Kick-off: self-driving floor scrubber with a place for a standing rider

Our contract cleaners can't staff night shifts in warehouses and car parks. They need a scrubber-dryer that cleans large hard floors by itself, and that one person can also stand on and drive. We plan 200 machines a year. Works cost should stay below €15,000, with tooling written off over three years.

Cleaning
- Scrub a path of at least 650 mm, and draw in litter over at least 950 mm.
- Keep scrubbing square to the path in tight turns. Turn round in a 2,400 mm aisle.
- Work at 0.9 m/s or more.
- Carry at least 65 L of clean water and 40 L of recovered water, and reuse what is recovered.
- Suction of 18 kPa.
- Brushes and wiping rubbers are changed without tools.

Power
- 24 V, to suit the customers' chargers; 2,000 W; four hours per charge.

Size and mass
- When driving itself: at most 1,550 mm long, 1,250 mm wide and 1,600 mm high, to fit goods lifts and let a rider see over it.
- At most 500 kg empty, for the tail lifts of our vans.

Rider and ramps
- The standing place carries 1,200 N, even at its outer end.
- Climb 4° ramps, wet or dry, alone or with a 100 kg rider, and hold there with the power off.

Safety
- If it touches a person at any speed, it must stop before anything hard reaches them.
- No single electrical fault may defeat an emergency stop.

Surroundings
- Wet floors, detergent, grit, kerbs, walls and racking legs. Floors change slope where ramps begin.

Processes and suppliers are open.

The designer's answer:

**What the ramps and the rider ask**

I take 400 kg empty, with its centre 344 mm ahead of the rear axle. On an 805 mm wheelbase the front wheel then carries 3,924 × 344/805 = 1,680 N. A rider's 1,200 N at the platform's end, 652 mm behind the axle, takes off 970 N and leaves about 700 N. That small remainder governs the layout.

With 75 L aboard, a 4° ramp asks for 475 × 9.81 × sin 4° = 325 N of thrust, besides rolling resistance.

**Deck between the axles, battery near the nose**

A deck ahead of the drive wheel would reach corners better. But it sweeps 759 mm, and within 1,550 mm that leaves 1,550 − 759 − 125 − 410 = 256 mm of wheelbase, too short to balance a rider. The deck therefore sits amidships, at x 277.

The 65 kg battery lies at x 600. Over the rear axle it would cost the front wheel another 475 N. Four hours at 2,000 W ask for 8,000 Wh, and 240 Ah would last only 3.1 h. So it has eight lithium iron phosphate cells of 3.2 V and 314 Ah: 25.6 × 314 = 8,038 Wh. Each measures 174 × 72 × 207 mm and weighs about 5.6 kg. Six side by side and two set across in front of them take 246 × 432 × 207 mm of the 280 × 510 × 270 mm case, and 45 of the 65 kg. Lead-acid of that energy, at about 33 Wh/kg, weighs some 180 kg more and breaks the 500 kg limit.

A fixed platform would make the machine 1,644 mm long, so it folds up. Down, its 70 mm tail bears under the chassis. At the pivot holes 1,200 N × 290 mm gives about 97 MPa in the 5 mm steel channel.

**One steered drive wheel**

Two driven rear wheels would grip better under a rider. But hub drives of this length end at y 247, while the raised deck sweeps out to y 308 just ahead of the axle. One front wheel both drives and steers, and the rear wheels run on stub axles, because the deck's motors would cross a through axle.

- Traction: the ramp needs 325 N × 0.125 m = 41 N·m. The 400 W hub drive gives 37 N·m rated and 110 peak, and 1.1 m/s. Its own bearings carry the wheel.
- Steering: with water aboard, turning the 70 mm tread on the spot takes about 0.6 × 2,050 N × 0.0175 m = 22 N·m. A 100 W servo through 20 and 80 teeth gives 55 N·m.

A crossed roller bearing takes load and tilting in 15 mm of height, and leaves a 45 mm bore in the gear for the cables. Steel stops act 3° past the ±95° range, so a wrong zero can't wind up the leads.

**A deck that follows path and floor**

Three 280 mm discs on a 235 mm radius scrub 750 mm, and overlap by 45 mm at each side of the front disc. At full lock the path under the deck points 104° away from straight ahead, so the deck swivels ±135° on the same bearing, gears and servo as the steering. Dragging 45 kg round takes about 0.4 × 441 N × 0.235 m = 41 N·m of its 55. The swivel gains no reach beyond the skirts; that is its price.

Each disc needs about 147 N × 0.4 × 0.11 m = 6.5 N·m; its 250 W gearmotor gives 7.5.

An actuator could hold the deck at a set height. But where a 4° ramp begins, the floor drops 13 mm under the deck in half a second, or 26 mm/s, and the screw makes 15. So it only lifts: its pin runs in 82 mm slots, and at work the deck floats 40 mm each way on two 25 mm rods. Worn bristles use 18 mm and the ramp 13 to 14. Lifting 441 N is easy for 1,500 N.

**Edges and water pick-up**

Side brushes reach 1,100 mm across. Each hangs on a sprung arm that a kerb can push 20° inward. Their actuators give 500 N for about 45 N of weight. The 3 N·m brush motors must be proved on real litter.

The squeegee trails on an arm that swings ±25°, and spans 962 mm, wider than the scrubbed path. Castors set the bend of the blades, and open slots let the beam break away backward. Its hoist pulls by wire rope, so no side load reaches the actuator: 17 kg at a lever of about 420 mm against the rope's 220 mm is 320 N, of 1,500 available.

**Tanks under vacuum**

On the recovery tank's side 18 kPa makes 0.74 × 0.39 × 18,000 = 5.2 kN. A plain 9 mm HDPE wall spanning its height would reach 15 to 23 MPa, depending on how firmly roof and floor hold it: too much for HDPE under lasting load. Four hollow ties, moulded from side to side, hold the walls apart. The tanks stand side by side on a steel shelf that roofs the battery and drives. A second pump returns water through four filters.

**Processes for 200 a year**

Three years make 600 machines. An injection tool for a cover 1.37 m long, at well over €100,000, would add more than €160 to each. Tub, shell and tanks are therefore rotomoulded HDPE with rounded edges. To absorb their spread, the covers get 3 mm of float on the frame and the tanks 1.5 mm at their stops. Panels, console and lid are formed ABS, open to one side.

Only four pieces get injection moulds: hand wheel, pedestal, gear guard and grip pocket. Odd small shapes are printed in PA12.

The frame is an 8 mm laser-cut S235 plate with sawn box sections, welded and powder coated. The steering plate stays unwelded so that its milled seats stay true. Deck plate, column, brush hubs and the squeegee's beam are stainless or aluminium; the deck's carrier and the squeegee's trailing arm and foot are coated steel. Motors, drives, actuators, wheels, brushes and sensors are bought.

**Leads, hoses and stopping**

The leads of the wheel drive and the disc motors, and the water tube, run down the two hollow slewing axes. The 38 mm suction hose has a loop over the shelf for the arm's swing. All leads of the shell end in one plug behind the hatch.

Two stop buttons each open two channels: contactor coil with rear brakes, and the drives' torque-off.

The pressure edge on the bumper stands 16 mm ahead of the steel. Rear brakes of 2 × 60 N·m at a wheel radius of 140 mm give 857 N, or 1.8 m/s² at 475 kg. From 0.1 m/s, with 0.1 s of response, the machine stops in 10 + 3 = 13 mm. That leaves only 3 mm for the edge to switch and for the squeezed rubber. Lidars, cameras and ultrasonic sensors must slow it to that speed near obstacles.

**Building and servicing it**

Frame, rear wheels and steering come first, then squeegee arm, deck, squeegee beam, bumper and side brushes. Battery and electrics follow, then platform, shelf, tanks and mast. Tub and shell go over all this, and panels, console, lid and doors come last. In service the battery slides out through the right door once its plug is pulled and its two screws and the filter panel are off.

**Check against the brief**

- Scrubbing 750 mm for 650 asked, speed 1.1 m/s for 0.9: met. Litter: the side brushes reach 1,100 mm; to be tested.
- Square in turns: met. The ±135° range suffices, but near full lock the deck must turn 805/277 = 2.9 times as fast as the steering. Both drives make 60°/s, so past 60° of lock the controller must slow the steering, down to 20°/s near the end: the deck then needs 2.9 × 20 = 58°/s. Aisle: met; turning about the rear axle sweeps a 2,047 mm circle, within 2,400.
- Water 75 L and 50 L, for 65 and 40: met. Reuse: provided; filter life to be tested.
- Suction: the motor is rated at 18 kPa; tank to be tested.
- Tool-free changes: met for the scrub brushes, which magnets hold, and the wiping rubbers. The front blade's band has five thumb screws, and the rear's eight, because socket screws would need a key. Missed for the side brushes: each has an M5 socket screw, which must give way to a fastening turned by hand.
- 24 V and 2,000 W: met, at 83 A rated. Four hours: just reached at 2,000 W while the battery is new, 8,038/2,000 = 4.0 h, with nothing to spare; missed when worn to 80% of its capacity, at 3.2 h. It then allows an average of 1,600 W; to be tested in real work, and if that takes more, the battery must grow.
- Size 1,403 × 1,100 × 1,417 mm: met, also with the squeegee lifted (about 1,430 long) or swung out (about 1,145 wide). That leaves the soft edges named below 1,550 − 1,430 = 120 mm of length and 1,250 − 1,145 = 105 mm of width.
- Mass: 400 kg planned; the parts may add up to 427 kg, still within 500. Ballast, scanners and soft edges may take up the other 73 kg.
- Rider's 1,200 N: met in the platform, with 97 MPa against S235's yield of 235. The chassis plate takes about 100 MPa beside its hose slot, where the side rails end (1,200 N × 422 mm on 460 × 8 mm); to be proved by a load test. The front wheel stays down on level floor, with about 550 N left while the deck rests on the floor. A ramp shifts the load further back, so the ballast named below must also keep the wheel down there.
- Ramps: alone, grip suffices in the dry: 325 N on 2,050 N takes a friction of 0.16, and rather more as load shifts back. In the wet that isn't shown, and is to be worked out with the ballast. A full tank, or ballast up to 500 kg, takes the motor past its rated torque, so its heating on long ramps is to be worked out and tested; if it overheats, it needs a stronger drive. With both and a rider they ask for 675 × 9.81 × sin 4° × 0.125 m = 58 N·m, against 37 rated. Ridden, an estimated 5° dry; missed in the wet, at about 3°. This is the cost of front drive. The nose needs ballast, for which 500 − 427 = 73 kg are free, less what the scanners and edges below weigh; how much is to be worked out and tried on a wet ramp.
- Holding on 4°: met, 857 N against 393 N with water and rider, or 462 N once the empty machine weighs 500 kg. With all three wheels braked, a friction of tan 4° = 0.07 is enough.
- Safe touch: missed. At 0.1 m/s the front edge may just stop the machine in time on level floor; to be tested. At full speed stopping takes about 0.45 m, or 0.52 m once the empty machine weighs 500 kg. That takes a friction of at least 857/2,610 = 0.33 under the rear tyres, which a wet floor may not give. With a rider as well, down a 4° ramp, only 857 − 462 = 395 N brake 675 kg: that takes about 1.1 m, and 19 mm from 0.1 m/s. Sides and rear have no edge; there only the sensors protect. Safety-rated scanners must slow it to 0.1 m/s before it can reach anyone, and switching soft edges, deeper than 19 mm, must cover front, sides and rear, and also the squeegee and the lowered platform, which stand out beyond the body. Reach and depth are to be worked out, for wet floors too; they cost money, length and width.
- Single faults: two channels provided; to be tested.
- Surroundings: the deck's float suits the change of slope, 18 + 14 = 32 of 40 mm. At a crest the squeegee must drop about 400 mm × tan 4° = 28 mm; its arm's travel is to be worked out. Resistance to detergent, grit and knocks from kerbs, walls and racking legs is to be tested.
- Cost: not costed; the parts list must be priced against €15,000 before release. Rotomoulded covers, laser-cut plates, one shared slewing set and bought drives serve it; the 8 kWh battery, scanners and soft edges strain it.

The model that follows doesn't yet have the ballast, scanners, all-round edges and tool-free side brushes. It can't be released without them.

design.py (build123d, millimetres) builds the pieces and their assembly, and ends with product, the parts list, where each made piece names the folder of its shop programs. Part 1 of 6:

FILE: design.py
"""Autonomous stand-on floor scrubber. x forward, y left, z up; the origin lies on the floor under the rear axle."""

import functools
import math
from collections import defaultdict
from contextlib import contextmanager
from typing import NamedTuple

from build123d import *


# ---------------------------------------------------------------- sizes

# Body
HEIGHT, SEAM, TUB_BOTTOM = 1417, 700, 190
TAIL, NOSE, HALF, CORNER, NOSE_BOW = -395, 972, 415, 190, 1500
WALL, EDGE_R, EDGE_GAIN = 5, 10, 1  # rotomoulded walls thicken in the corners, so the inside radius gains
FLANGE, LIP, SEAM_GAP = 55, 14, 1.5
SHELL_Z = SEAM + SEAM_GAP
COVER_FLOAT = 3  # the rotomouldings may shift so far each way on the steel frame
DOME = [  # height, tail, nose, half width, corner radius
    (SHELL_Z, TAIL, NOSE, HALF, CORNER),
    (820, -388, 957, 412, 205),
    (920, -372, 933, 406, 220),
    (1000, -347, 897, 393, 232),
    (1060, -318, 857, 373, 238),
    (1120, -272, 800, 335, 232),
    (1160, -223, 738, 286, 210),
    (1187, -168, 660, 228, 172),
    (1205, -98, 530, 158, 121),
    (1215, -22, 370, 88, 68),
    (1219, 50, 220, 35, 27),
]
SCOOP_RISE, SCOOP_SLOPE = 30, 4.5
SHELL_SCOOP = [(680, 222, 464, 403), (860, 88, 392, 401), (990, -56, 305, 394), (1060, -166, 250, 386)]  # height, from, to, half width
DOOR_HALF, DOOR_LEAN = 403, 0.03
TUB_SCOOP = [(z, x, 900, DOOR_HALF + DOOR_LEAN * (SEAM - z)) for z, x in ((280, 420), (515, 338), (720, 200))]
ARCH_R = 152
BROW_CENTRE, BROW_R, BROW_ROUND, BROW = (-150, 100), 360, 100, [(42, -1), (62, 4), (82, -1)]  # the shallow flute over the wheel arch: turn, depth
COVER_T, COVER_GAP, VALANCE_T, FORM_PLAY = 3, 0.1, 4, 0.35
LID_X, LID_SIZE, LID_RISE, LID_T, LID_LAP = 485, (416, 480, 45), 12, 4, 28
POD_LEAN, SHOULDER_R, POD_WINDOW, POD_SILL = 0.5, 240, (19, 100, 5.5, 30), 10  # the window is centred on its camera
POD = [  # height over the shoulder, tail, face, half width, corner radius, share of the shoulder's curve
    (-65, -215, 78, 122, 60, 0),
    (-12, -190, 68, 108, 55, 1),
    (2, -140, 54, 86, 46, 1),
    (12, -100, 46, 72, 38, 1),
    (28, -70, 39, 62, 30, 0.8),
    (46, -52, 29, 56, 25, 0.5),
    (58, -38, 19, 48, 21, 0.2),
    (63, -20, 5, 33, 10, 0),
]
PLATEAU_Z, HUMP_R = 1258, 30
LIDAR_X, LIDAR_D, LIDAR_H = 100, 110, 80
PEDESTAL_D, PEDESTAL_H, PEDESTAL_FLARE, LIDAR_GAP, LIDAR_SEAL_H = 156, 98, 6, 8, 15
HAND_WHEEL_D, HAND_RIM, HAND_PARTING, HAND_WHEEL_RISE, KNOB_TURN = 160, 20, -8, 28, 228
HAND_HUB_TOP, SPOKE_W, SPOKE_H, HELM_D, HUB_CONE = HAND_RIM / 2, 22, 15, 16, (70, 40, 16)
SPINNER_PIN, INSERT_D, INSERT_FLANGE, SPINNER_BOSS = (12, 50), 14, 1, 22  # the pin stands in a steel insert, moulded into a boss as deep as the rim
HELM_TOP = HAND_WHEEL_RISE + HAND_HUB_TOP - COVER_T
GRIP_Z, GRIP_SIZE, GRIP_EDGES = 1024, (480, 72, 14), [(-351, 897, 395, 231), (-314, 857, 370, 238)]
HANDLE_L, STAY_REACH = 350, 130  # two stays take the handle's pull from its screws to the shelf
VENT_Y, VENT_W, VENT_FROM = range(-198, 199, 18), 11, 8  # the cooling air leaves through the grip pocket's roof, where no splash gets in
RECESS_Z, RECESS_SIZE = 454, (410, 324, 25)
HOSE_ARCH_W, HOSE_ARCH_H, HOSE_ARCH_R = 320, 25, 15  # the lifted squeegee's hose rises into the tub's rear edge
LAMP_Z, LAMP_TURN = 628, 29
FLOOR_EYE_Z, FLOOR_EYE_SINK, FLOOR_EYE_PITCH = 540, 5, 50  # a camera in the nose sees the floor from 80 to 1400 ahead of the bumper
BEZEL_W, BEZEL_TOP, BEZEL_FOOT, BEZEL_WALL = 128, 28, -64, 4

# Frame
CHASSIS_Z, PLATE_T = 340, 8
CHASSIS_TOP = CHASSIS_Z + PLATE_T
RAIL_Y, RAIL_X, RAIL_SECTION, NOSE_RAIL_Y, NOSE_RAIL_L = 324, (-230, 620), (40, 60, 3), 160, 300
CROSS_X, PORTAL_X, POST_Y, POST_SECTION, BEAM_L = (-160, 600), (-275, 158, 800), (175, 300, 300), (40, 40, 3), 680
SHELF_T = 6
SHELF_TOP = SEAM - WALL
SHELF_Z = SHELF_TOP - SHELF_T
BEAM_Z = SHELF_Z - POST_SECTION[1]
CROSS_L, POST_L = 2 * RAIL_Y - RAIL_SECTION[0], BEAM_Z - CHASSIS_TOP
HANGER_T, MAST_PLATE_T, LUG_T = 12, 8, 10
MAST_L = HEIGHT - LIDAR_H - SHELF_TOP - 2 * MAST_PLATE_T
PLUG_ARM = (165, 40, 6)  # it holds the shell's plug just behind the hatch

# Running gear
WHEEL_R, WHEEL_W, DISC_R, CAP_D = 140, 55, 118, 65
CAP_SKIRT, CAP_BARB_TURNS, CAP_BARB_ARC = (24.8, 25.8, -5, 4.5), range(0, 360, 120), 12
STEER_X, DRIVE_R, DRIVE_W, RIM_R, STEER_RANGE = 805, 125, 70, 100, 95
LEG_Y, CROWN_T, TRACTION_RATIO = 50, 10, 32

# Slewing set of steering and deck: crossed roller bearing 55 x 120 x 15 and spur gears
SLEW_BORE, SLEW_D, SLEW_W, SLEW_PCD_IN, SLEW_PCD_OUT = 55, 120, 15, 65, 105
SEAT_D, SEAT_DEPTH, SERVO_PILOT, SEAT_CLAMPS = SLEW_D + 0.04, 2, 40.04, [(-35, -62), (-35, 62), (45, -62), (45, 62)]  # both seats are milled in one set-up
GEAR_PILOT, DOWEL_D, DOWEL_L = 50, 6, 16
DOWEL_PRESS, DOWEL_SLIP = DOWEL_D - 0.01, DOWEL_D + 0.03
DOWEL_ZONES = {"Ring gear": 0.03, "Deck column": 0.03, "Fork crown": 0.05}  # position tolerances, so that any gear fits any fork or column
MODULE, GEAR_TEETH, PINION_TEETH, GEAR_W, PINION_W, CABLE_BORE = 2, 80, 20, 16, 20, 45
GEAR_CENTRES = MODULE * (GEAR_TEETH + PINION_TEETH) / 2
GEAR_DROP, BACKLASH = SLEW_W + 2 + GEAR_W, 0.1
GEAR_BOSS = GEAR_DROP + SEAT_DEPTH - SLEW_W
GUARD_R, GUARD_LOBE_R, GUARD_H, GUARD_T, GUARD_EAR_R, GUARD_EAR_TURNS = 88.5, 34.5, 47, 2.5, 97, (-36, 36, 180)
STOP_ORBIT, OVERRUN = 70, 3  # a pin in the gear meets a stop in the plate so many degrees past each end of the range, and saves the leads
SLEW_STOP_D, SLEW_STOP_H, SLEW_STUD_D, SLEW_STUD_L, GEAR_PIN_D, GEAR_PIN_L = 16, 16, 10, 7.5, 8, 22
GEAR_PIN_PRESS = GEAR_PIN_D - 0.02
SHAFT_D, SHAFT_SHOULDER, KEY_W, KEYWAY_TO = 14, 23, 5, 9.3  # DIN 6885 key 5 x 5

# Scrub deck
DECK_X, DECK_Z, DECK_T, COLUMN_H, DECK_SWIVEL = 277, 67, 8, 45, 135
DISC_ORBIT, BRUSH_R, DISC_TURNS, DECK_EDGE = 235, 140, (0, 90, -90), 142
CLUTCH_R, FEED_R, WELL_R = 47, 62, 78  # the water falls into each brush's well, inside its bristles
CARRIER_Z = DECK_Z + DECK_T + COLUMN_H + GEAR_DROP
DECK_LIFT, DECK_DIP = 70, 40  # at work the deck floats 40 each way: worn bristles take 18, a change of grade 3.5 a degree
ROD_Y, ROD_D, ROD_THREAD, GUIDE_H, GUIDE_SPIGOT, BUSH_FLANGE = 75, 25, 22, 120, 5, 1.5
ROD_L = CHASSIS_TOP + GUIDE_H + BUSH_FLANGE + DECK_DIP - CARRIER_Z - PLATE_T
ROD_HOLE, GUIDE_HOLE, GUIDE_FLOAT = 10.2, 7.5, 1.5  # the housings are screwed down once the rods have lined them up
SLEEVE_D, SLEEVE_BORE, SLEEVE_L = 32, ROD_D + 0.05, CHASSIS_TOP - GUIDE_SPIGOT - BUSH_FLANGE - DECK_LIFT - CARRIER_Z - PLATE_T
LIFT_X, LIFT_SHUT, LIFT_STROKE, CLEVIS_PIN_Z, CLEVIS_L = 205, 215, 110, 24, 36
LIFT_OUT = DECK_LIFT - 1  # the actuator's end switch trips before the stop sleeves land
LIFT_SLOT = 2 * (LIFT_STROKE - LIFT_OUT)  # run right out, the pin lies in the middle of its slot, and the deck floats on its own weight
LIFT_PIN_Z, EAR_Y, ACTUATOR_WAY = LIFT_SLOT + 24, 10.5, (46, 70, 12)
TOWER_H = CARRIER_Z + PLATE_T + LIFT_PIN_Z + LIFT_OUT + LIFT_SHUT + CLEVIS_PIN_Z - CHASSIS_TOP

# Side brushes: each trails on a sprung arm under a rod, which an actuator lifts for travel and lowers as the bristles wear
SIDE_X, SIDE_R, SIDE_MOTOR_Z, SIDE_MOTOR_H, SIDE_HEAD_D = 672, 170, 85, 42, 54
SIDE_Y = HALF - COVER_FLOAT - 5 - SIDE_HEAD_D / 2  # arm and gearbox rise 5 clear of a valance that has shifted inward
SWEEP_X, SWEEP_Y, SWEEP_SWING, SWEEP_LIFT, SWEEP_DIP, SWEEP_SHUT = PORTAL_X[2], 235, 20, 40, 10, 155
SIDE_ARM_L, SIDE_ARM_TURN = math.hypot(SIDE_X - SWEEP_X, SIDE_Y - SWEEP_Y), math.degrees(math.atan2(SIDE_Y - SWEEP_Y, SIDE_X - SWEEP_X))
SIDE_ARM_Z, SIDE_ARM_T, ANCHOR_R, FORK_HEAD_Z, SPRING_Z = SIDE_MOTOR_Z + SIDE_MOTOR_H, 8, 55, 25, 161
SLOT_TURN, SLOT_PLAY, SLOT_POST_D, SLOT_POST_L = 75, 2, 25, 230  # the post that stops the arm is welded to the chassis and down the nose rail's side
SLOT_R = (NOSE_RAIL_Y + (RAIL_SECTION[0] + SLOT_POST_D) / 2 - SWEEP_Y) / math.sin(math.radians(SIDE_ARM_TURN + SLOT_TURN))
SWEEP_ROD_Z = SIDE_ARM_Z + SIDE_ARM_T + 40
SWEEP_ROD_L = BEAM_Z - CLEVIS_PIN_Z - SWEEP_SHUT - SWEEP_LIFT - FORK_HEAD_Z - SWEEP_ROD_Z

# Bumper
BUMPER_Z, BUMPER_T, BUMPER_CENTRE, BUMPER_END, BUMPER_R, BAND_R, BAND_H = 140, 6, (792, 225), 715, 200, 168, 40
EDGE_SIZE, EDGE_ROUND, CLIP_X, CLIP_W, CLIP_T = 26, 10, (722, 785), 8, 0.8

# Squeegee: each strip is (centre x, inner radius, thickness, half angle, bottom, top)
BEAM_PLATE_Z, BEAM_PLATE_T = 76, 8
BLADE_BEND = 6  # drawn as the straight blades touch down: the beam then sinks so far onto its castors, and lays their 25 mm lips over by 40 degrees
BEAM_TOP = BEAM_PLATE_Z + BEAM_PLATE_T
REAR_ARC_X, FRONT_ARC_X = 240, 385
REAR_WALL = (REAR_ARC_X, 631, 5, 47, 25, BEAM_PLATE_Z)
REAR_BLADE = (REAR_ARC_X, 636, 4, 48.7, 0, BEAM_PLATE_Z)
REAR_BAND, REAR_BAND_TURN = (REAR_ARC_X, 640, 3, 42.5, 30, 72), -3.5
BAND_END, BAND_END_TURN, LATCH_TURN = (*REAR_BAND[:3], 3.2, *REAR_BAND[4:]), 42.8, 39.3  # a latch draws the two lengths of band tight
FRONT_WALL = (FRONT_ARC_X, 727, 5, 38, 25, BEAM_PLATE_Z)
FRONT_BLADE = (FRONT_ARC_X, 723, 4, 39, 0, BEAM_PLATE_Z)
FRONT_BAND = (FRONT_ARC_X, 720, 3, 37.5, 30, 72)
REAR_TURNS, FRONT_TURNS, BAND_SCREW_Z = (-44, -34, -20, -7, 7, 20, 34, 44), (-35, -18, 0, 18, 35), 50
NOTCH_TURNS, NOTCH = range(-32, 33, 8), (8, 12)  # let the water in
SWING_X, SWING, TILT_X, TILT_Z, TILT, FOOT_T = 150, 25, 120, 314, 6.5, 5
ARM_Y, ARM_T = 20, 10  # on its swing stop the arm drags the blades sideways
BLOCK_SIZE, BLOCK_X, BLOCK_Z, ELBOW_R, ELBOW_TURN = (70, 2 * ARM_Y - 1, 39.6), -15, CHASSIS_Z - 20, 30, 55
STOP_POST_D, STOP_REACH = 25, 150  # the swing's stops
ROLL_X, ROLL_Z, ROLL, ROLL_BLOCK = -270, BEAM_TOP + 20, 2, (49, 2 * ARM_Y, 25)  # the beam rocks on the arm to follow the floor
HOIST_X, ROPE_Z, HOIST, HOIST_DIP = -100, 222, 80, 10  # of the 80 of rope, 25 tilt the arm; the other 55 are slack, of which a full swing takes 45
ROPE_D, ROPE_FORK_L, ROPE_EYE_L, ROPE_EYE_TURN = 3, 65, 42, 18  # the terminals, from their pins
ROLLER_XY, ROLLER_D, ROLLER_H, ROLLER_POST_H = (-215, 431), 100, 29.5, 5
CASTOR_XY, CASTOR_R, CASTOR_H, CASTOR_TRAIL, CASTOR_TURN, KNOB_XY, PORT_X = (-362, 335), 25, 64, 18, 29, (-347, 160), -369
ELBOW_D, ELBOW_BORE, DIP_PLAY = 38, 32, 0.6
DIP_L = BEAM_TOP - REAR_WALL[4]  # the elbow's dip tube ends level with the walls, close over the water between the blades

# Platform, tanks and hoses
STEP_X, STEP_RISE, STEP_HALF, STEP_T, STEP_L, STEP_TAIL = -362, 25, 190, 5, 290, 70
STEP_Z = CHASSIS_Z - STEP_RISE
TANK_X, TANK_FRONT, TANK_H = 445, 755, 390
CLEAN_Y, CLEAN_SIZE, DIRTY_Y, DIRTY_SIZE = 127, (685, 346), -173, (740, 254)  # 75 L; and 50 L at the float's shut-off, 25 under the inlet
MAST_NOTCH, LOBE_R = (65, 146), 120  # the clean tank gives way to the mast, and to the lobe that brings the recovery tank's neck under the hatch
DIRTY_WALL, TIE_X, TIE_D = 9, range(-315, 166, 160), (70, 46)  # four hollow ties, moulded from side to side, bear 18 kPa of vacuum
STRAP_GAP, LINER_T, TANK_PLAY = 4, 6, 1.5
FLUTE_X = range(TIE_X.start + TIE_X.step // 2, TIE_X.stop, TIE_X.step // 2)
NECK_D, WIDE_NECK_D, NECK_H, INLET_Z, FLOAT_OUT = 110, 200, 32, 1045, 38
BASKET_R, INLET_TURN, INLET_BEND_R = 82, 45, 22
TRAY_SIZE, TRAY_H = (400, 470, 60), 22
STRAP_X, HOSE_X, STAND_X, DRAIN_Y, DRAIN_Z, EXHAUST_Y, PANEL_Y = (310, 660), -215, -255, 120, 510, -235, 295
CHASSIS_SLOT, SHELF_SLOT = (70, 220, 30, -222, 0), (76, 160, 30, -182, 20)  # the suction hose swings and slides in them
FEED_PUMP, RECYCLING_PUMP, VALVE_XY, PUMP_OUT, INERTIAL_XY, HORN_XY = (0, 215), (266, -200), (42, 30), 42, (870, 160), (875, -165)
BOARD_X, DRIVES_X, MAIN_FUSE_X, FUSES_X, CONTACTOR_X, CONTROLLER_X = 425, (550, 628, 706), 392, 450, 510, 641  # behind the left door
FILTERS_X, FILTER_Z, FILTER_OUT, FILTER_HEAD = range(455, 711, 85), 590, 42, (325, 44, 76)  # behind the right door
BOWL_D, BOWL_THREAD = 54, 12
FAN_SIZE, FAN_H, FAN_HOLES, FAN_BORE, MAT_T = 120, 38, 105, 114, 6  # 90 m3/h through mesh and vents carry off the 230 W under the shell at a rise of 8 K
BATTERY_X, BATTERY_SIZE = 600, (280, 510, 270)  # its weight keeps the front wheel down against the rider's
BATTERY_FOOT_T, BATTERY_STUD = 4, (10, 5)  # the foot slides freely under the studs' heads
BATTERY_PLUG, BATTERY_SOCKET_L, POLE_PITCH = (26, 56, 55), 25, 28  # at the battery's right end, just inside the door
BOARD_SIZE, BOARD_HOLES, BOARD_RISE = (160, 120, 1.6), (150, 110), 8
PLUG_X, SOCKET_X, PLUG_Y = range(-56, 57, 16), (*range(-57, 29, 17), *range(43, 72, 14)), 42  # outputs along the upper edge, the rest along the lower

# Turned pieces: (outside, bore), each as (radius, z) from the lower end up
GEAR_R, PINION_R = MODULE * (GEAR_TEETH + 2) / 2, MODULE * (PINION_TEETH + 2) / 2
STUB_AXLE = ([(9.5, -15), (9.98, -14.5), (9.98, -4), (20, -4), (20, 2), (16, 2), (16, 4), (12.505, 4), (12.505, 42.5), (12, 43.5)], [])  # seat for 6205
BEARING_SPACER = ([(16, 0), (16, 10)], [(12.6, 0), (12.6, 10)])
RING_GEAR = (
    [
        (GEAR_PILOT / 2 - 0.5, -4), (GEAR_PILOT / 2 - 0.03, -3.5), (GEAR_PILOT / 2 - 0.03, 0), (GEAR_R, 0), (GEAR_R, GEAR_W), (38, GEAR_W), (38, GEAR_BOSS),
        (SLEW_BORE / 2 + 0.007, GEAR_BOSS), (SLEW_BORE / 2 + 0.007, GEAR_BOSS + 5), (SLEW_BORE / 2 - 0.5, GEAR_BOSS + 6),  # k5 in the bearing
    ],
    [(CABLE_BORE / 2, -4), (CABLE_BORE / 2, GEAR_BOSS + 5), (CABLE_BORE / 2 + 1, GEAR_BOSS + 6)],
)
SHAFT_BORE = [(SHAFT_D / 2, 0), (SHAFT_D / 2, PINION_W - 0.4), (SHAFT_D / 2 + 0.4, PINION_W)]
PINION = ([(PINION_R, 0), (PINION_R, PINION_W)], SHAFT_BORE)
BRUSH_HUB = ([(19, 0), (20, 1), (20, 10), (45, 10), (45, PINION_W - 1), (44, PINION_W)], SHAFT_BORE)
DECK_COLUMN = ([(39.5, 0), (40, 0.5), (40, COLUMN_H - 0.5), (39.5, COLUMN_H)], [(GEAR_PILOT / 2, 0), (GEAR_PILOT / 2, COLUMN_H - 0.5), (GEAR_PILOT / 2 + 0.5, COLUMN_H)])
SWEEP_HUB = ([(28, 0), (28, 6), (16, 6), (16, 39), (15.4, 39.6)], [(8.07, 0), (8.07, 39.1), (8.5, 39.6)])
GUIDE_HOUSING = (
    [(19.5, -GUIDE_SPIGOT), (20, 0.5 - GUIDE_SPIGOT), (20, 0), (35, 0), (35, 10), (21, 10), (21, GUIDE_H - 1), (20, GUIDE_H)],
    [(14, -GUIDE_SPIGOT), (14, GUIDE_H - 0.5), (14.5, GUIDE_H)],
)
GUARD_ROLLER = (
    [(ROLLER_D / 2 - 7, 0), (ROLLER_D / 2 - 2, 2.5), (ROLLER_D / 2, 8), (ROLLER_D / 2, ROLLER_H - 8), (ROLLER_D / 2 - 2, ROLLER_H - 2.5), (ROLLER_D / 2 - 7, ROLLER_H)],
    [(6.1, 0), (6.1, ROLLER_H)],
)
ROLLER_POST = ([(10, 0), (10, ROLLER_POST_H), (6, ROLLER_POST_H), (6, ROLLER_POST_H + ROLLER_H), (5.6, ROLLER_POST_H + ROLLER_H + 0.5)], [(4.25, 0), (4.25, ROLLER_POST_H + ROLLER_H + 0.5)])
CLEVIS_H = CLEVIS_PIN_Z + 12  # the jaws end short of the actuator's gearbox, so that it swings on its pin
CLEVIS_JAW = [(32, 0), (32, 10), (16.5, 10), (16.5, CLEVIS_H), (11.3, CLEVIS_H), (10.3, CLEVIS_H - 2), (10.3, 10)]
CLEVIS = CLEVIS_JAW + [(-y, z) for y, z in CLEVIS_JAW[::-1]]


class Fold(NamedTuple):
    """A folded sheet: the plane and the middle line of its section, its thickness, its width, and the inside radius if not one thickness."""

    plane: Plane
    line: list
    t: float
    width: float
    radius: float = 0


BUMPER_ARM_H = CHASSIS_Z - BUMPER_Z - BUMPER_T
LIFT_TOWER = Fold(Plane.YZ, [(-84, 2), (-45, 2), (-45, TOWER_H + 2), (45, TOWER_H + 2), (45, 2), (84, 2)], 4, 50)
LIFT_EAR = Fold(Plane.YZ, [(36, 2), (2, 2), (2, LIFT_PIN_Z + 15)], 4, 36)
BUMPER_ARM = Fold(Plane.YZ, [(52, 4), (0, 4), (0, BUMPER_ARM_H - 4), (-52, BUMPER_ARM_H - 4)], 8, 80, 10)
BUMPER_BAND = Fold(
    Plane.XY,
    [(x, side * (BUMPER_CENTRE[1] + BAND_R - 2)) for side in (-1, 1) for x in (BUMPER_END - BUMPER_CENTRE[0], BAND_R - 2)[::-side]],
    4, BAND_H, BAND_R - 4,
)
PLATFORM = Fold(Plane.XY, [(x, side * (STEP_HALF - STEP_T / 2)) for side in (-1, 1) for x in (-17, STEP_RISE - STEP_T / 2)[::-side]], STEP_T, STEP_L + STEP_TAIL)
DRIVE_PANEL = Fold(Plane.YZ, [(72, 2.5), (-2.5, 2.5), (-2.5, 295)], 5, 420)
FILTER_PANEL = Fold(Plane.YZ, [(-42, 2.5), (2.5, 2.5), (2.5, 270)], 5, 300)
COMPUTER_STAND = Fold(Plane.XZ, [(-48, 2.5), (-2.5, 2.5), (-2.5, 375)], 5, 380)
HANDLE_STAY = Fold(Plane.XZ, [(2.5, GRIP_Z - SHELF_TOP + 16), (2.5, GRIP_Z - SHELF_TOP - 18), (STAY_REACH, 2.5), (STAY_REACH + 34, 2.5)], 5, 30)
CAMERA_BRACKET = Fold(Plane.XZ, [(-40, -1), (-1, -1), (-1, -78)], 2, 70)
TANK_STRAP = Fold(Plane.YZ, [(-339, 1), (-304, 1), (-304, TANK_H + STRAP_GAP + 1), (304, TANK_H + STRAP_GAP + 1), (304, 1), (339, 1)], 2, 40)

# Fasteners: head diameter, head height and key, by thread. Every screw in metal that has no lock nut gets medium thread locker, except the thumb screws, which a hand must undo.
CAP_HEAD = {3: (5.5, 3, 2.5), 4: (7, 4, 3), 5: (8.5, 5, 4), 6: (10, 6, 5), 8: (13, 8, 6), 10: (16, 10, 8)}  # ISO 4762
BUTTON_HEAD = {3: (5.7, 1.65, 2), 4: (7.6, 2.2, 2.5), 5: (9.5, 2.75, 3), 6: (10.5, 3.3, 4), 8: (14, 4.4, 5), 10: (17.5, 5.5, 6)}  # ISO 7380
LOCK_NUT = {4: (7, 5), 10: (16, 11.4)}  # across flats, height
THIN_NUT = {10: (16, 5), 12: (18, 6)}  # ISO 4035
FLUSH_NUT = {4: (6, 11), 6: (9, 15)}  # rivet nuts with a reduced head: hole, length
CLEARANCE = {3: 3.4, 4: 4.5, 4.2: 4.8, 5: 5.5, 6: 6.6, 8: 9, 10: 11}
SLEEVE_GRIP = 0.08  # rubber cord grips are drawn as squeezed
LEAD_IN, ROD_CHAMFER = 0.5, 1  # chamfers of the close fits
LIDAR_SQUEEZE, NECK_SQUEEZE = 3, 2.25  # sponge seals are drawn free, so far into what they press on
PILOT = 3.3  # for 4.2 tapping screws
CAP, BUTTON, TAPPING, THUMB = "ISO4762", "ISO7380", "TAPPING", "thumb screw"

# Materials and finishes
S235, S355, C45, SHAFT_STEEL, INOX, ALU = "mild steel S235", "structural steel S355", "steel C45", "hardened shaft steel", "stainless steel 304", "aluminium 6061-T6"
HDPE, ABS, NYLON, GLASS_NYLON, RESIN, ACETAL, RUBBER = "HDPE", "ABS", "PA12", "PA6-GF30", "resin", "acetal (POM)", "rubber NR"
GREY, BLACK, BLUE, ORANGE = "#979b9a plastic", "#1a1c22 plastic", "#6f86f5 plastic", "#ee6f2a plastic"
GREY_PAINT, BLACK_PAINT, STEEL_GREY = "#a3a7a8 paint", "#1a1c20 paint", "#6a6e74 paint"

# ---------------------------------------------------------------- places

UP, DOWN, FORE, AFT, LEFT, RIGHT = (0, 0, 1), (0, 0, -1), (1, 0, 0), (-1, 0, 0), (0, 1, 0), (0, -1, 0)
FLIP = Rot(180, 0, 0)
ON_BASE = (Align.CENTER, Align.CENTER, Align.MIN)


class Screws(NamedTuple):
    """A set of like screws; each place is the seat of a head, with the shank along its -z."""

    kind: str
    d: float
    length: float
    places: list

    def at(self, *frames):
        return self._replace(places=[frame * place for frame in frames for place in self.places])

    def within(self, frame):
        return self.at(frame.inverse())

    def under(self, grip):
        return [place * Pos(0, 0, -grip) for place in self.places]


def facing(point, way, x_dir=None):
    """A place whose z looks that way, with its x level."""
    return Plane(point, x_dir=x_dir or Vector(UP).cross(Vector(way)), z_dir=way).location


def both(place):
    """A place and its twin on the other side."""
    plane = Plane(place)
    return [place, Plane(*[Vector(v.X, -v.Y, v.Z) for v in (plane.origin, plane.x_dir, plane.z_dir)]).location]


def above(z, points):
    return [Pos(x, y, z) for x, y in points]


def below(z, points):
    return [Pos(x, y, z) * FLIP for x, y in points]


def bolt_circle(d, count, start=0, x=0):
    turns = [math.radians(start + 360 * k / count) for k in range(count)]
    return [(x + d / 2 * math.cos(a), d / 2 * math.sin(a)) for a in turns]


def grid(xs, ys):
    return [(x, y) for x in xs for y in ys]


def pair(size):
    return (-size, size)


def on_arc(centre, radius, turn, z, way=AFT):
    return Pos(centre, 0, z) * Rot(0, 0, turn) * facing((-radius, 0, 0), way)


def slew_stops(reach):
    """The two stops under the plate of a slewing set that turns so far each way."""
    touch = 2 * math.degrees(math.asin((SLEW_STOP_D + GEAR_PIN_D) / 4 / STOP_ORBIT))
    return [Rot(0, 0, turn) * GEAR_PIN_AT * FLIP for turn in pair(reach + OVERRUN + touch)]


CENTRE = [(0, 0)]
CHASSIS_AT, SHELF_AT = Pos(0, 0, CHASSIS_Z), Pos(0, 0, SHELF_Z)
COVER_SCREW = (BUTTON, 4, 14)  # in a rivet nut
LEAD_WAYS, BRAKE_WAYS = grid([754], pair(246)), grid([100], pair(270))
CHASSIS_WAYS, SHELF_WAYS = [(HOSE_X, EXHAUST_Y), (DECK_X + 10, 0)], [(25, 245), (-20, 60), (HOSE_X, EXHAUST_Y)]
SHELF_SCREWS = Screws(BUTTON, 6, 20, above(SHELF_TOP, grid(PORTAL_X, pair(322))))
TUB_BUSHES_AT, TUB_BUSH = above(SHELF_TOP, grid((-170, 120, 700), pair(380))), (8, WALL + 0.2, 20)  # sleeve, its length, head
TUB_SCREW = Screws(BUTTON, 6, 14, above(TUB_BUSH[1] + 2, CENTRE))
SHELL_KNOBS_AT = below(SHELF_Z, grid([385], pair(380)))  # a hand reaches them through the doors

WHEELS_AT = both(facing((0, WHEEL_W - HALF, WHEEL_R), RIGHT))
AXLE_SCREW = Screws(CAP, 10, 20, below(-20, CENTRE))
WHEEL_SCREW = Screws(BUTTON, 10, 20, above(48, CENTRE))
BRAKE_SCREWS = Screws(BUTTON, 6, 20, below(-4 - HANGER_T, grid(pair(46), pair(15))))

STEER_AT, CARRIER_AT, DECK_AT = Pos(STEER_X, 0, CHASSIS_Z - PLATE_T) * Rot(0, 0, -90), Pos(DECK_X, 0, CARRIER_Z), Pos(DECK_X, 0, DECK_Z)
SERVO_AT, RING_AT, GEAR_PIN_AT = Pos(GEAR_CENTRES, 0, PLATE_T), Pos(0, 0, SEAT_DEPTH), Pos(-STOP_ORBIT, 0, 0)
STEERING_SCREWS = Screws(CAP, 8, 16, below(0, grid(pair(115), pair(58))))
RING_SCREWS = Screws(CAP, 5, 16, below(5.4 - SLEW_W, bolt_circle(SLEW_PCD_OUT, 8, 22.5)))
SERVO_SCREWS = Screws(CAP, 5, 16, below(0, bolt_circle(52, 4, 45, GEAR_CENTRES)))
GUARD_SCREWS = Screws(BUTTON, 5, 10, [Rot(0, 0, turn) * Pos(GUARD_EAR_R, 0, -GUARD_T) * FLIP for turn in GUARD_EAR_TURNS])
GEAR_HOLES, DOWELS = bolt_circle(SLEW_PCD_IN, 8, 22.5), bolt_circle(SLEW_PCD_IN, 2, 45)
FORK_SCREWS = Screws(CAP, 5, 40, below(0, GEAR_HOLES))
COLUMN_SCREWS = Screws(CAP, 5, 80, below(0, GEAR_HOLES))
HUB_AT = Pos(0, 0, -SHAFT_SHOULDER - PINION_W)  # under a gearmotor's face
SHAFT_SCREW = Screws(CAP, 5, 12, below(-2, CENTRE)).at(HUB_AT)

CROWN_AT, TRACTION_AT = STEER_AT * Pos(0, 0, -GEAR_DROP - CROWN_T), facing((STEER_X, 0, DRIVE_R), LEFT)
REDUCER_SCREWS = Screws(CAP, 8, 20, above(LEG_Y + HANGER_T, bolt_circle(134, 6)))
RIM_SCREWS = Screws(CAP, 8, 20, below(-DRIVE_W / 2, bolt_circle(80, 6)))

DISCS_AT = [Rot(0, 0, turn) * Pos(DISC_ORBIT, 0, DECK_T) for turn in DISC_TURNS]
COLUMN_LEADS_AT = [Rot(0, 0, turn) * facing((40, 0, 16), FORE) for turn in (*DISC_TURNS, 180)]  # the brush motors' leads, and the water tube
NOZZLES_AT = [place * Pos(0, side * FEED_R) for place, side in zip(DISCS_AT, (1, 1, -1))]
DISC_MOTOR_SCREWS = Screws(CAP, 6, 14, above(7, grid(pair(40), pair(40))))
MAGNETS_AT, MAGNET_D, MAGNET_H = below(10, bolt_circle(70, 3, 60)), 16, 6  # they hold the brush, and drive it as pegs
ROD_SCREWS = Screws(CAP, 10, 25, below(0, grid([0], pair(ROD_Y))))
GUIDES_AT = above(CHASSIS_TOP, grid([DECK_X], pair(ROD_Y)))
GUIDE_SCREWS = Screws(CAP, 6, 16, above(10, bolt_circle(56, 3)))
TOWER_AT, HOIST_TOWER_AT = Pos(LIFT_X, 0, CHASSIS_TOP), Pos(HOIST_X, 0, SHELF_TOP)
TOWER_SCREWS = Screws(CAP, 8, 12, above(LIFT_TOWER.t, grid(pair(12), pair(70))))
EARS_AT = [Pos(LIFT_X, 0, CARRIER_Z + PLATE_T) * Rot(0, 0, turn) * Pos(0, EAR_Y) for turn in (0, 180)]
EAR_SCREWS = Screws(BUTTON, 6, 10, above(LIFT_EAR.t, grid(pair(10), [24])))
TOWER_CLEVIS_AT = Pos(0, 0, TOWER_H) * Rot(0, 180, 0)
CLEVIS_HOLES = grid([0], pair(24))
TOWER_CLEVIS_SCREWS = Screws(BUTTON, 6, 14, below(-LIFT_TOWER.t, CLEVIS_HOLES)).at(TOWER_CLEVIS_AT)
ROPE_FORK_AT = HOIST_TOWER_AT * TOWER_CLEVIS_AT * Pos(0, 0, CLEVIS_PIN_Z + LIFT_SHUT + HOIST)
ROPE_EYE_AT = Pos(HOIST_X, 0, ROPE_Z) * Rot(0, ROPE_EYE_TURN - 90, 0)

SWEEPS = grid([SWEEP_X], pair(SWEEP_Y))
SWEEPS_AT = [Pos(x, y, SIDE_ARM_Z) * Rot(0, 0, turn) for (x, y), turn in zip(SWEEPS, pair(SIDE_ARM_TURN))]  # x runs along the arm
SWEEP_GUIDES_AT, SWEEP_CLEVISES_AT = below(CHASSIS_Z, SWEEPS), [place * Rot(0, 180, 0) for place in above(BEAM_Z, SWEEPS)]
SWEEP_CLEVIS_SCREWS = Screws(BUTTON, 6, 12, below(-POST_SECTION[2], CLEVIS_HOLES))
SIDE_MOTOR_AT = Pos(SIDE_ARM_L, 0, -SIDE_MOTOR_H) * Rot(0, 0, -90)
SIDE_ARMS_AT = [SWEEPS_AT[0] * Pos(0, 0, SIDE_ARM_T) * FLIP, SWEEPS_AT[1]]
SLOT_POSTS = [tuple((place * Rot(0, 0, SLOT_TURN) * Pos(SLOT_R, 0)).position)[:2] for place in SIDE_ARMS_AT]
SIDE_MOTOR_SCREWS = Screws(CAP, 5, 16, above(SIDE_MOTOR_H + SIDE_ARM_T, grid(pair(14), pair(14))))
SWEEP_HUB_SCREWS = Screws(CAP, 5, 12, above(6, bolt_circle(44, 3, 60)))
ARM_ANCHOR_AT, BUMPER_ANCHORS_AT = Pos(ANCHOR_R, 0, SIDE_ARM_T), above(BUMPER_Z + BUMPER_T, grid([888], pair(322)))
SPRING_ENDS = [[Vector(at.position.X, at.position.Y, SPRING_Z) for at in (fixed, arm * ARM_ANCHOR_AT)] for fixed, arm in zip(BUMPER_ANCHORS_AT, SWEEPS_AT)]
BUMPER_AT = Pos(BUMPER_CENTRE[0], 0, BUMPER_Z)
BUMPER_ARMS_AT = [Pos(x, y, BUMPER_Z + BUMPER_T) * Rot(0, 0, turn) for x, y, turn in ((800, -326, 180), (800, 326, 0), (893, -228, -90), (893, 228, -90))]
BUMPER_SCREWS = Screws(BUTTON, 6, 14, below(-BUMPER_T, grid(pair(25), [36])))
BUMPER_ARM_SCREWS = Screws(CAP, 8, 16, below(BUMPER_ARM_H - BUMPER_ARM.t, grid(pair(25), [-36])))
WHISKERS_AT = above(BUMPER_Z, grid([850], pair(365)))
CLIPS_AT = [facing((x, side * (BUMPER_CENTRE[1] + BUMPER_R - EDGE_SIZE / 2), BUMPER_Z + BUMPER_T / 2), (side, 0, 0)) for x, side in grid(CLIP_X[::-1], pair(1))]

BEAM_PLATE_AT, ARM_FOOT_AT, ELBOW_AT = Pos(0, 0, BEAM_PLATE_Z), Pos(0, 0, BEAM_TOP), Pos(PORT_X, 0, BEAM_TOP)
ROLLERS_AT, CASTORS_AT = both(Pos(*ROLLER_XY, BEAM_TOP))[::-1], both(Pos(*CASTOR_XY, BLADE_BEND + CASTOR_H))[::-1]
CASTOR_LUGS_AT = both(Pos(*CASTOR_XY, BEAM_TOP) * Rot(0, 0, -CASTOR_TURN))[::-1]
CASTOR_LUG_SCREWS = Screws(CAP, 6, 16, above(BEAM_PLATE_T, grid([68], pair(7.5))))
STOP_POSTS_AT = both(Pos(SWING_X, 0, CHASSIS_Z) * Rot(0, 0, -SWING) * Pos(-STOP_REACH, ARM_Y + ARM_T + STOP_POST_D / 2) * FLIP)
ROLLER_SCREW = Screws(BUTTON, 8, 50, above(ROLLER_POST_H + ROLLER_H + 2.5, CENTRE))
ELBOW_TAIL_AT = Pos(ELBOW_R, 0, 5) * Rot(0, ELBOW_TURN, 0) * Pos(-ELBOW_R, 0, 0)
ELBOW_SCREWS = Screws(BUTTON, 5, 12, above(5, grid([0], pair(33))))
REAR_BAND_SCREWS = Screws(THUMB, 5, 12, [on_arc(REAR_ARC_X, REAR_BAND[1] + REAR_BAND[2], turn, BAND_SCREW_Z) for turn in REAR_TURNS])
FRONT_BAND_SCREWS = Screws(THUMB, 5, 12, [on_arc(FRONT_ARC_X, FRONT_BAND[1], turn, BAND_SCREW_Z, FORE) for turn in FRONT_TURNS])
LATCH_AT = on_arc(REAR_ARC_X, REAR_BAND[1] + REAR_BAND[2], LATCH_TURN, BAND_SCREW_Z) * Rot(0, 0, -90)

BATTERY_AT = Pos(BATTERY_X, 0, CHASSIS_TOP)
BATTERY_PLUG_AT = facing((-BATTERY_SIZE[0] / 2 - BATTERY_SOCKET_L, 22 - BATTERY_SIZE[1] / 2, 170), AFT)
BATTERY_SCREWS, BATTERY_STUDS = Screws(CAP, 8, 12, above(BATTERY_FOOT_T, grid(pair(90), [-272]))), grid(pair(90), [272])
DRIVE_PANEL_AT, FILTER_PANEL_AT = Pos(545, PANEL_Y, CHASSIS_TOP), Pos(592, -PANEL_Y, CHASSIS_TOP)
PANEL_SCREWS = Screws(BUTTON, 6, 12, above(CHASSIS_TOP + DRIVE_PANEL.t, grid((440, 560, 700), [PANEL_Y + 60]) + grid((497, 582, 667), [-PANEL_Y - 28])))
FILTER_AT = facing(((FILTERS_X[0] + FILTERS_X[-1]) / 2, -PANEL_Y, FILTER_Z), RIGHT)
FILTER_TAILS_AT = [facing((-FILTER_HEAD[0] / 2, y, FILTER_OUT), AFT) for y in pair(11)]  # in, out
BOWLS_AT = [FILTER_AT.inverse() * place for place in below(FILTER_Z - FILTER_HEAD[1] / 2, grid(FILTERS_X, [-PANEL_Y - FILTER_OUT]))]
FILTER_SCREWS = Screws(BUTTON, 5, 12, below(-FILTER_PANEL.t, grid((-120, -40, 40, 120), [0])))
BULKHEAD_AT, BULKHEAD_T = facing((PORTAL_X[0] - POST_SECTION[0] / 2, 0, 482), AFT), 5
BULKHEAD_SCREWS = Screws(BUTTON, 6, 20, above(BULKHEAD_T, grid(pair(POST_Y[0]), pair(100))))
DRAIN_ENDS = grid(pair(DRAIN_Y), [DRAIN_Z - BULKHEAD_AT.position.Z])
STAND_AT = Pos(STAND_X, 0, SHELF_TOP)
STAND_SCREWS = Screws(CAP, 6, 25, above(COMPUTER_STAND.t, grid([-28], (-160, -70, 70, 160))))
GRIP_AT = facing((STAND_X - COMPUTER_STAND.t, 0, GRIP_Z), AFT)
GRIP_SCREWS = Screws(CAP, 8, 25, below(-COMPUTER_STAND.t - HANDLE_STAY.t, grid(pair(HANDLE_L / 2), [0])))
STAYS_AT, STAY_SCREW = above(SHELF_TOP, grid([STAND_X], pair(HANDLE_L / 2))), Screws(CAP, 8, 12, above(HANDLE_STAY.t, [(STAY_REACH + 19, 0)]))
MAST_AT, LIDAR_AT = Pos(LIDAR_X, 0, SHELF_TOP), Pos(LIDAR_X, 0, HEIGHT - LIDAR_H)
MAST_LEAD_AT, PEDAL_LEAD, GROMMET_D, HOSE_HOLE = facing((-POST_SECTION[0] / 2, 0, 97), AFT), (-130, -110), 20, 60
MAST_SCREWS = Screws(BUTTON, 6, 14, above(MAST_PLATE_T, grid((-55, 18), (-33, 85))))
LIDAR_SCREWS = Screws(CAP, 5, 16, below(-MAST_PLATE_T, bolt_circle(90, 4)))
NOSE_BRACKET_AT = Pos(932, 0, SHELF_Z)
NOSE_BRACKET_SCREWS = Screws(BUTTON, 5, 8, below(-CAMERA_BRACKET.t, grid([-28], pair(22))))
NOSE_CAMERA_AT = NOSE_BRACKET_AT * facing((0, 0, LAMP_Z - SHELF_Z), FORE)
CAMERA_HOLES = grid(pair(22.5), [0])  # two M3, 45 apart
NOSE_CAMERA_SCREWS = Screws(CAP, 3, 6, below(-CAMERA_BRACKET.t, CAMERA_HOLES))
BEZEL_AT = facing((NOSE, 0, FLOOR_EYE_Z), FORE)
FLOOR_CAMERA_AT = Pos(0, 0, -FLOOR_EYE_SINK) * Rot(FLOOR_EYE_PITCH, 0, 0) * Pos(0, 0, -20)
FLOOR_LEAD_AT = FLOOR_CAMERA_AT * Pos(33, 0, 0)
BEZEL_SCREWS = Screws(*COVER_SCREW, [Pos(0, -18, -NOSE_BOW) * Rot(0, turn, 0) * Pos(0, 0, NOSE_BOW + COVER_T) for turn in pair(2.9)])


class Unit(NamedTuple):
    """A bought unit on a foot 3 thick, with a screw beyond each end of its case."""

    size: tuple
    places: list

    @property
    def screws(self):
        return Screws(BUTTON, 5, 8, above(3, grid(pair(self.size[0] / 2 + 8), [0])))


def on_drive_panel(x, z, x_dir=UP):
    return facing((x, PANEL_Y, z), LEFT, x_dir)


PANEL_UNITS = {
    "Servo drive": Unit((110, 70, 36), [on_drive_panel(x, 565) for x in DRIVES_X]),
    "Cleaning controller": Unit((170, 100, 50), [on_drive_panel(CONTROLLER_X, 420, AFT)]),
    "Main contactor": Unit((60, 50, 62), [on_drive_panel(CONTACTOR_X, 430)]),
    "Fuse box": Unit((70, 50, 30), [on_drive_panel(FUSES_X, 430)]),
    "Main fuse": Unit((70, 50, 28), [on_drive_panel(MAIN_FUSE_X, 430)]),
}
CHASSIS_UNITS = {
    "Pump": Unit((140, 70, 74), above(CHASSIS_TOP, [FEED_PUMP, RECYCLING_PUMP])),
    "Water valve": Unit((40, 34, 62), [Pos(*VALVE_XY, CHASSIS_TOP) * Rot(0, 0, 90)]),
    "Front lidar": Unit((60, 60, 86), [Pos(910, 0, CHASSIS_TOP) * Rot(0, 0, 90)]),
    "Inertial unit": Unit((40, 40, 20), [Pos(*INERTIAL_XY, CHASSIS_TOP)]),
    "Horn": Unit((60, 60, 45), [Pos(*HORN_XY, CHASSIS_TOP)]),
}
STAND_UNITS = {
    "Computer": Unit((190, 130, 60), [facing((STAND_X, -85, 860), FORE, UP)]),
    "Router": Unit((110, 80, 30), [facing((STAND_X, 110, 900), FORE, UP)]),
    "Converter": Unit((70, 64, 32), [facing((STAND_X, 110, 770), FORE, UP)]),
}
BULKHEAD_UNITS = {
    "Charging socket": Unit((70, 55, 22), [BULKHEAD_AT * Pos(0, 90, BULKHEAD_T)]),  # between the drains, and above them
    "Isolator": Unit((60, 60, 20), [BULKHEAD_AT * Pos(0, -62, BULKHEAD_T)]),
}
CATCH = Unit((40, 30, BULKHEAD_AT.position.X - BULKHEAD_T - STEP_X - STEP_RISE), [BULKHEAD_AT * Pos(110, 104, BULKHEAD_T)])
PLATFORM_AT = Pos(STEP_X, 0, STEP_Z + (STEP_L - STEP_TAIL) / 2)
PLATFORM_UNITS = {  # the pedal lies at the toe end, and counts only while the other foot is on the pad
    "Pedal": Unit((90, 70, 24), [PLATFORM_AT * facing((STEP_RISE, -100, -5), FORE, UP)]),
    "Presence pad": Unit((170, 130, 8), [PLATFORM_AT * facing((STEP_RISE, 95, 50), FORE, UP)]),
}
PLUG_ARM_AT = MAST_AT * Pos(POST_SECTION[0] / 2, 0, TANK_H + 14)
SHELL_PLUG = Unit((100, 40, 60), [PLUG_ARM_AT * Pos(PLUG_ARM[0] - 68, 0, PLUG_ARM[2])])  # every lead of the shell ends in its hood
MANIFOLD = Unit((30, 34, 24), [Pos(-85, 0, DECK_T) * Rot(0, 0, 90)])
MANIFOLD_OUTLETS_AT = [facing((x, y, 14), way) for x, y, way in ((15, -10, FORE), (15, 10, FORE), (-15, 10, AFT))]
BOARD_AT = on_drive_panel(BOARD_X, 570, AFT) * Pos(0, 0, BOARD_RISE)
BOARD_SCREWS = Screws(CAP, 3, 6, above(BOARD_SIZE[2], grid(pair(BOARD_HOLES[0] / 2), pair(BOARD_HOLES[1] / 2))))

CLEAN_AT, DIRTY_AT = Pos(TANK_X, CLEAN_Y, SHELF_TOP), Pos(TANK_X, DIRTY_Y, SHELF_TOP)
TANK_TOP, CLEAN_REAR, DIRTY_REAR = SHELF_TOP + TANK_H, TANK_FRONT - CLEAN_SIZE[0], TANK_FRONT - DIRTY_SIZE[0]
WIDE_NECK_AT, NECK_AT = above(TANK_TOP, [(530, -100), (480, 110)])
INLET_AT, DRAINS_AT = facing((DIRTY_REAR, DIRTY_Y, INLET_Z), AFT), below(SHELF_TOP, [(75, -DRAIN_Y), (220, DRAIN_Y)])
PICK_UP_AT, FEED_AT, RETURN_AT = *below(SHELF_TOP, [(400, RECYCLING_PUMP[1]), (215, FEED_PUMP[1])]), Pos(205, 50, TANK_TOP)

FLOAT_AT, LEVEL_PROBES_AT = Pos(250, -238, TANK_TOP), above(TANK_TOP, [(205, -120), (205, 120)])
TRAY_Z, TRAY_DRAIN = TANK_TOP + STRAP_GAP + TANK_STRAP.t + 0.5, (TANK_X + FLUTE_X[2], DIRTY_Y + DIRTY_SIZE[1] / 2)  # its hose runs down between two flutes
TRAY_AT = Pos(490, 0, TRAY_Z + TRAY_H) * FLIP
TANK_STOPS_AT = above(SHELF_TOP, [(DIRTY_REAR - 10 - TANK_PLAY, -125), (CLEAN_REAR - 10 - TANK_PLAY, 190), *grid([TANK_FRONT + 10 + TANK_PLAY], pair(205))])
TANK_STOP_SCREW = Screws(CAP, 6, 30, above(24, CENTRE))
STRAP_SCREWS = Screws(BUTTON, 6, 8, above(TANK_STRAP.t, grid([0], pair(325))))
STRAPS_AT = above(SHELF_TOP, grid(STRAP_X, [0]))
VACUUM_AT, VACUUM_LEAD, EXHAUST_AT = Pos(-75, -250, SHELF_TOP), (-75, -140), Pos(HOSE_X, EXHAUST_Y, SHELF_TOP + 88) * FLIP
VACUUM_SCREWS = Screws(BUTTON, 6, 20, above(14, bolt_circle(176, 3, 50)))
FAN_AT = Pos(-90, 260, SHELF_TOP + MAT_T)  # it blows upward
FAN_SCREWS = Screws(CAP, 4, 50, above(FAN_H, grid(pair(FAN_HOLES / 2), pair(FAN_HOLES / 2))))

POD_AT = Location((52, -373, 1060), (67, 0, 0))
POD_TURN = Rot(0, 0, -math.degrees(math.atan(POD_LEAN)))
POD_CAMERA_AT = POD_TURN * Pos(-4, 0, 21) * Rot(0, -25, 0) * facing((0, 0, 0), FORE)
POD_CAMERA_SCREWS = Screws(CAP, 3, 8, below(-4, CAMERA_HOLES))
CRADLE_SCREWS = Screws(BUTTON, 4, 16, above(5, grid([-30], pair(12)))).at(POD_TURN)
CONSOLE_AT, LID_AT = Location((0, 0, 1220), (0, -25, 0)), Location((LID_X, 0, 1220), (0, 5, 0))
HUMP_FACES = [
    Plane(Location((LIDAR_X, 0, PLATEAU_Z))),
    Plane(Location((200, 0, PLATEAU_Z), (0, 35, 0))),
    Plane(Location((0, 0, PLATEAU_Z), (0, -13, 0))),
    Plane(Location((-200, 0, 1212), (0, -42, 0))),
    Plane(Location((-318, 0, 1100), (0, -105, 0))),
    *[Plane(place) for place in both(facing((100, -92, PLATEAU_Z), (0.05, -0.7, 0.7)))],
    *[Plane(place) for place in both(facing((-200, -110, 1212), (-0.42, -0.65, 0.63)))],
]
PEDESTAL_AT, HELM_AT, SCREEN_AT = HUMP_FACES[0].location, HUMP_FACES[2].location * Pos(-122, 0, 0), HUMP_FACES[3].location * Pos(-73, 0, 0)
AERIAL_AT, KEY_AT = both(Pos(15, -62, PLATEAU_Z))
HORN_BUTTON_AT = HUMP_FACES[2].location * Pos(-28, 40, 0)
REAR_LAMPS_AT = both(HUMP_FACES[7].location * Pos(-50, -98, 0) * Rot(0, 0, 58))
HELM_SCREWS, HELM_PLATE_T = Screws(*COVER_SCREW, above(0, bolt_circle(40, 3))), 3
HELM_SEAT = COVER_T + HELM_PLATE_T
HAND_WHEEL_AT = Pos(0, 0, HAND_WHEEL_RISE) * Rot(0, 0, KNOB_TURN)
HAND_WHEEL_SCREW = Screws(BUTTON, 5, 12, above(HAND_HUB_TOP, CENTRE))
SPINNER_AT = Pos((HAND_WHEEL_D - HAND_RIM) / 2, 0, HAND_RIM / 2)
SCREEN_SCREWS = Screws(BUTTON, 4, 10, above(0, grid(pair(48), pair(80))))
REAR_LENS_SCREWS = Screws(*COVER_SCREW, above(5, grid(pair(27), [0])))

NOSE_CORNER = (NOSE - NOSE_BOW + math.sqrt((NOSE_BOW - CORNER) ** 2 - (HALF - CORNER) ** 2), CORNER - HALF)


def on_nose_corner(turn, z):
    return Pos(*NOSE_CORNER, z) * Rot(0, 0, -turn) * facing((CORNER, 0, 0), FORE)


FRONT_LAMPS_AT = both(on_nose_corner(LAMP_TURN, LAMP_Z))
FRONT_LENS_SCREWS = Screws(*COVER_SCREW, [Pos(0, 0, -CORNER) * Rot(0, turn, 0) * Pos(0, 0, CORNER + 4) for turn in pair(15.5)])
TUB_SONARS_AT, TUB_EYES_AT = both(on_nose_corner(71, 555) * Rot(0, 0, 90)), both(on_nose_corner(78, 450) * Rot(0, 0, 90))
DOOR_TILT = math.degrees(math.atan(DOOR_LEAN))
DOORS_AT = [Pos(0, -DOOR_HALF, SEAM) * Rot(90 - DOOR_TILT, 0, 0), Pos(0, DOOR_HALF, SEAM) * Rot(90 + DOOR_TILT, 0, 0) * Pos(0, 0, -COVER_T)]
DOOR_SCREWS = Screws(*COVER_SCREW, above(COVER_T, [(285, -32), (760, -70), (760, -365), (440, -365)]))
FLANK_AT = facing((0, -HALF, 0), RIGHT)
VALANCE_SCREWS = Screws(*COVER_SCREW, above(VALANCE_T, [(135, 290), (440, 290), (735, 290), (200, 220), (680, 220)]))
SKIRT_X, SKIRT_T, STRIP_T = (163, 480), 3, 5
SKIRT_SCREWS = Screws(BUTTON, 5, 12, above(VALANCE_T, grid((185, 322, 459), [150])))
CLASPS_AT, CLASP_REACH = [facing((TAIL, y, SEAM), AFT) for y in pair(200)], 24
KEEPER_SCREWS = Screws(*COVER_SCREW, above(4, grid(pair(14), [0])))
CLASP_SCREWS = KEEPER_SCREWS.at(Pos(0, -CLASP_REACH))
FINGER_SIZE, FINGER_XZ = (108, 28, 10), (682, 668)
HINGE_REACH, HINGE_RISE = 48, 7
LID_SCREWS = Screws(BUTTON, 4, 16, above(4, grid(pair(24), [0])))
HINGE_SCREWS = Screws(TAPPING, 4.2, 16, above(4, grid(pair(24), [HINGE_REACH + 18])))
SIDE_VIEW, REAR_VIEW, FRONT_VIEW = facing((0, 0, 0), RIGHT), facing((0, 0, 0), AFT), facing((0, 0, 0), FORE)

# ---------------------------------------------------------------- features


def holes(places, d, depth, over=0):
    """Round holes from over each place down its -z."""
    with Locations(*[place * Pos(0, 0, -depth) for place in places]):
        Cylinder(d / 2, depth + over, align=ON_BASE, mode=Mode.SUBTRACT)


def countersink(places, d):
    """Countersinks the mouth of a hole at each place."""
    with Locations(*[place * FLIP for place in places]):
        Cone(d / 2 + LEAD_IN, d / 2 - LEAD_IN, 2 * LEAD_IN, align=ON_BASE, mode=Mode.SUBTRACT)


def clear(*sets, over=1):
    for screws in sets:
        holes(screws.places, CLEARANCE[screws.d], screws.length, over)


def tap(*sets, past=3):
    """Threads, or the pilot holes of tapping screws, to past their tips."""
    for screws in sets:
        holes(screws.places, PILOT if screws.kind == TAPPING else screws.d, screws.length + past)


def nut_holes(d, places, home=Location()):
    hole, length = FLUSH_NUT[d]
    holes([home * place for place in places], hole, length + 1, 2)


def disc(d, z0, z1, x=0, y=0, mode=Mode.ADD):
    with Locations((x, y, z0)):
        Cylinder(d / 2, z1 - z0, align=ON_BASE, mode=mode)


def block(length, width, z0, z1, x=0, y=0, mode=Mode.ADD):
    with Locations((x, y, z0)):
        Box(length, width, z1 - z0, align=ON_BASE, mode=mode)


def spigot(place, d, length, bore=0, depth=0):
    """A hose tail or a socket that stands out of a face."""
    with Locations(place):
        disc(d, -2, length)
    if bore:
        holes([place], bore, depth, length)


def rounded(length, width, radius, x=0, y=0):
    with BuildSketch() as outline:
        with Locations((x, y)):
            RectangleRounded(length, width, radius)
    return outline.sketch


def circles(d, points):
    with BuildSketch() as outline:
        with Locations(*points):
            Circle(d / 2)
    return outline.sketch


def shape(points, radius=0):
    """A polygon with rounded corners."""
    turn = sum(a[0] * b[1] - a[1] * b[0] for a, b in zip(points, points[1:] + points[:1]))
    with BuildSketch() as outline:
        Polygon(*points[:: 1 if turn > 0 else -1], align=None)
        if radius:
            fillet(outline.vertices(), radius)
    return outline.sketch


def pad(sketch, z0, z1, at=Location(), mode=Mode.ADD):
    extrude(at * Pos(0, 0, z0) * sketch, z1 - z0, dir=Plane(at).z_dir, mode=mode)


def pocket(sketch, z0, z1, at=Location()):
    pad(sketch, z0, z1, at, Mode.SUBTRACT)


def spin(points, radius=0, mode=Mode.ADD):
    revolve(Plane.XZ * shape(points, radius), Axis.Z, mode=mode)


def turned(outside, bore):
    spin(outside + (bore[::-1] or [(0, outside[-1][1]), (0, outside[0][1])]))


def fold_section(fold):
    with BuildSketch() as section:
        with BuildLine():
            FilletPolyline(*fold.line, radius=(fold.radius or fold.t) + fold.t / 2)
        trace(line_width=fold.t)
    return section.sketch


def folded(fold):
    pad(fold_section(fold), -fold.width / 2, fold.width / 2, fold.plane.location)


def box_tube(section, length):
    w, h, wall = section
    pad(rounded(w, h, 2 * wall), 0, length)
    pocket(rounded(w - 2 * wall, h - 2 * wall, wall), 0, length)


def arc_strip(centre, radius, t, half_turn, z0, z1):
    """A rolled strip round the z axis, with its middle toward -x."""
    section = Rot(0, 0, 180 - half_turn) * (Plane.XZ * shape([(radius, z0), (radius + t, z0), (radius + t, z1), (radius, z1)]))
    revolve(section, Axis.Z, 2 * half_turn)


def gear_outline(teeth):
    """Involute teeth of 20 degrees, one of them on +x."""
    pitch = MODULE * teeth / 2
    base, root, tip = pitch * math.cos(math.radians(20)), pitch - 1.25 * MODULE, pitch + MODULE + 0.2
    start = max(base, root)

    def involute(r):
        angle = math.acos(min(base / r, 1))
        return math.tan(angle) - angle

    def point(r, k, side):
        turn = math.tau * k / teeth + side * ((math.pi * MODULE / 2 - BACKLASH) / (2 * pitch) + involute(pitch) - involute(r))
        return (r * math.cos(turn), r * math.sin(turn))

    with BuildSketch() as outline:
        with BuildLine():
            edges = []
            for k in range(teeth):
                for side in (-1, 1):
                    edges.append(Edge.make_three_point_arc(*[point(r, k, side) for r in (start, (start + tip) / 2, tip)]))
                    if start > root:
                        edges.append(Edge.make_line(point(root, k, side), point(start, k, side)))
                edges += [Edge.make_line(point(tip, k, -1), point(tip, k, 1)), Edge.make_line(point(root, k, 1), point(root, k + 1, -1))]
            add(edges)
        make_face()
    return outline.sketch


def keyway():
    block(KEYWAY_TO, KEY_W, 0, PINION_W, x=KEYWAY_TO / 2, mode=Mode.SUBTRACT)
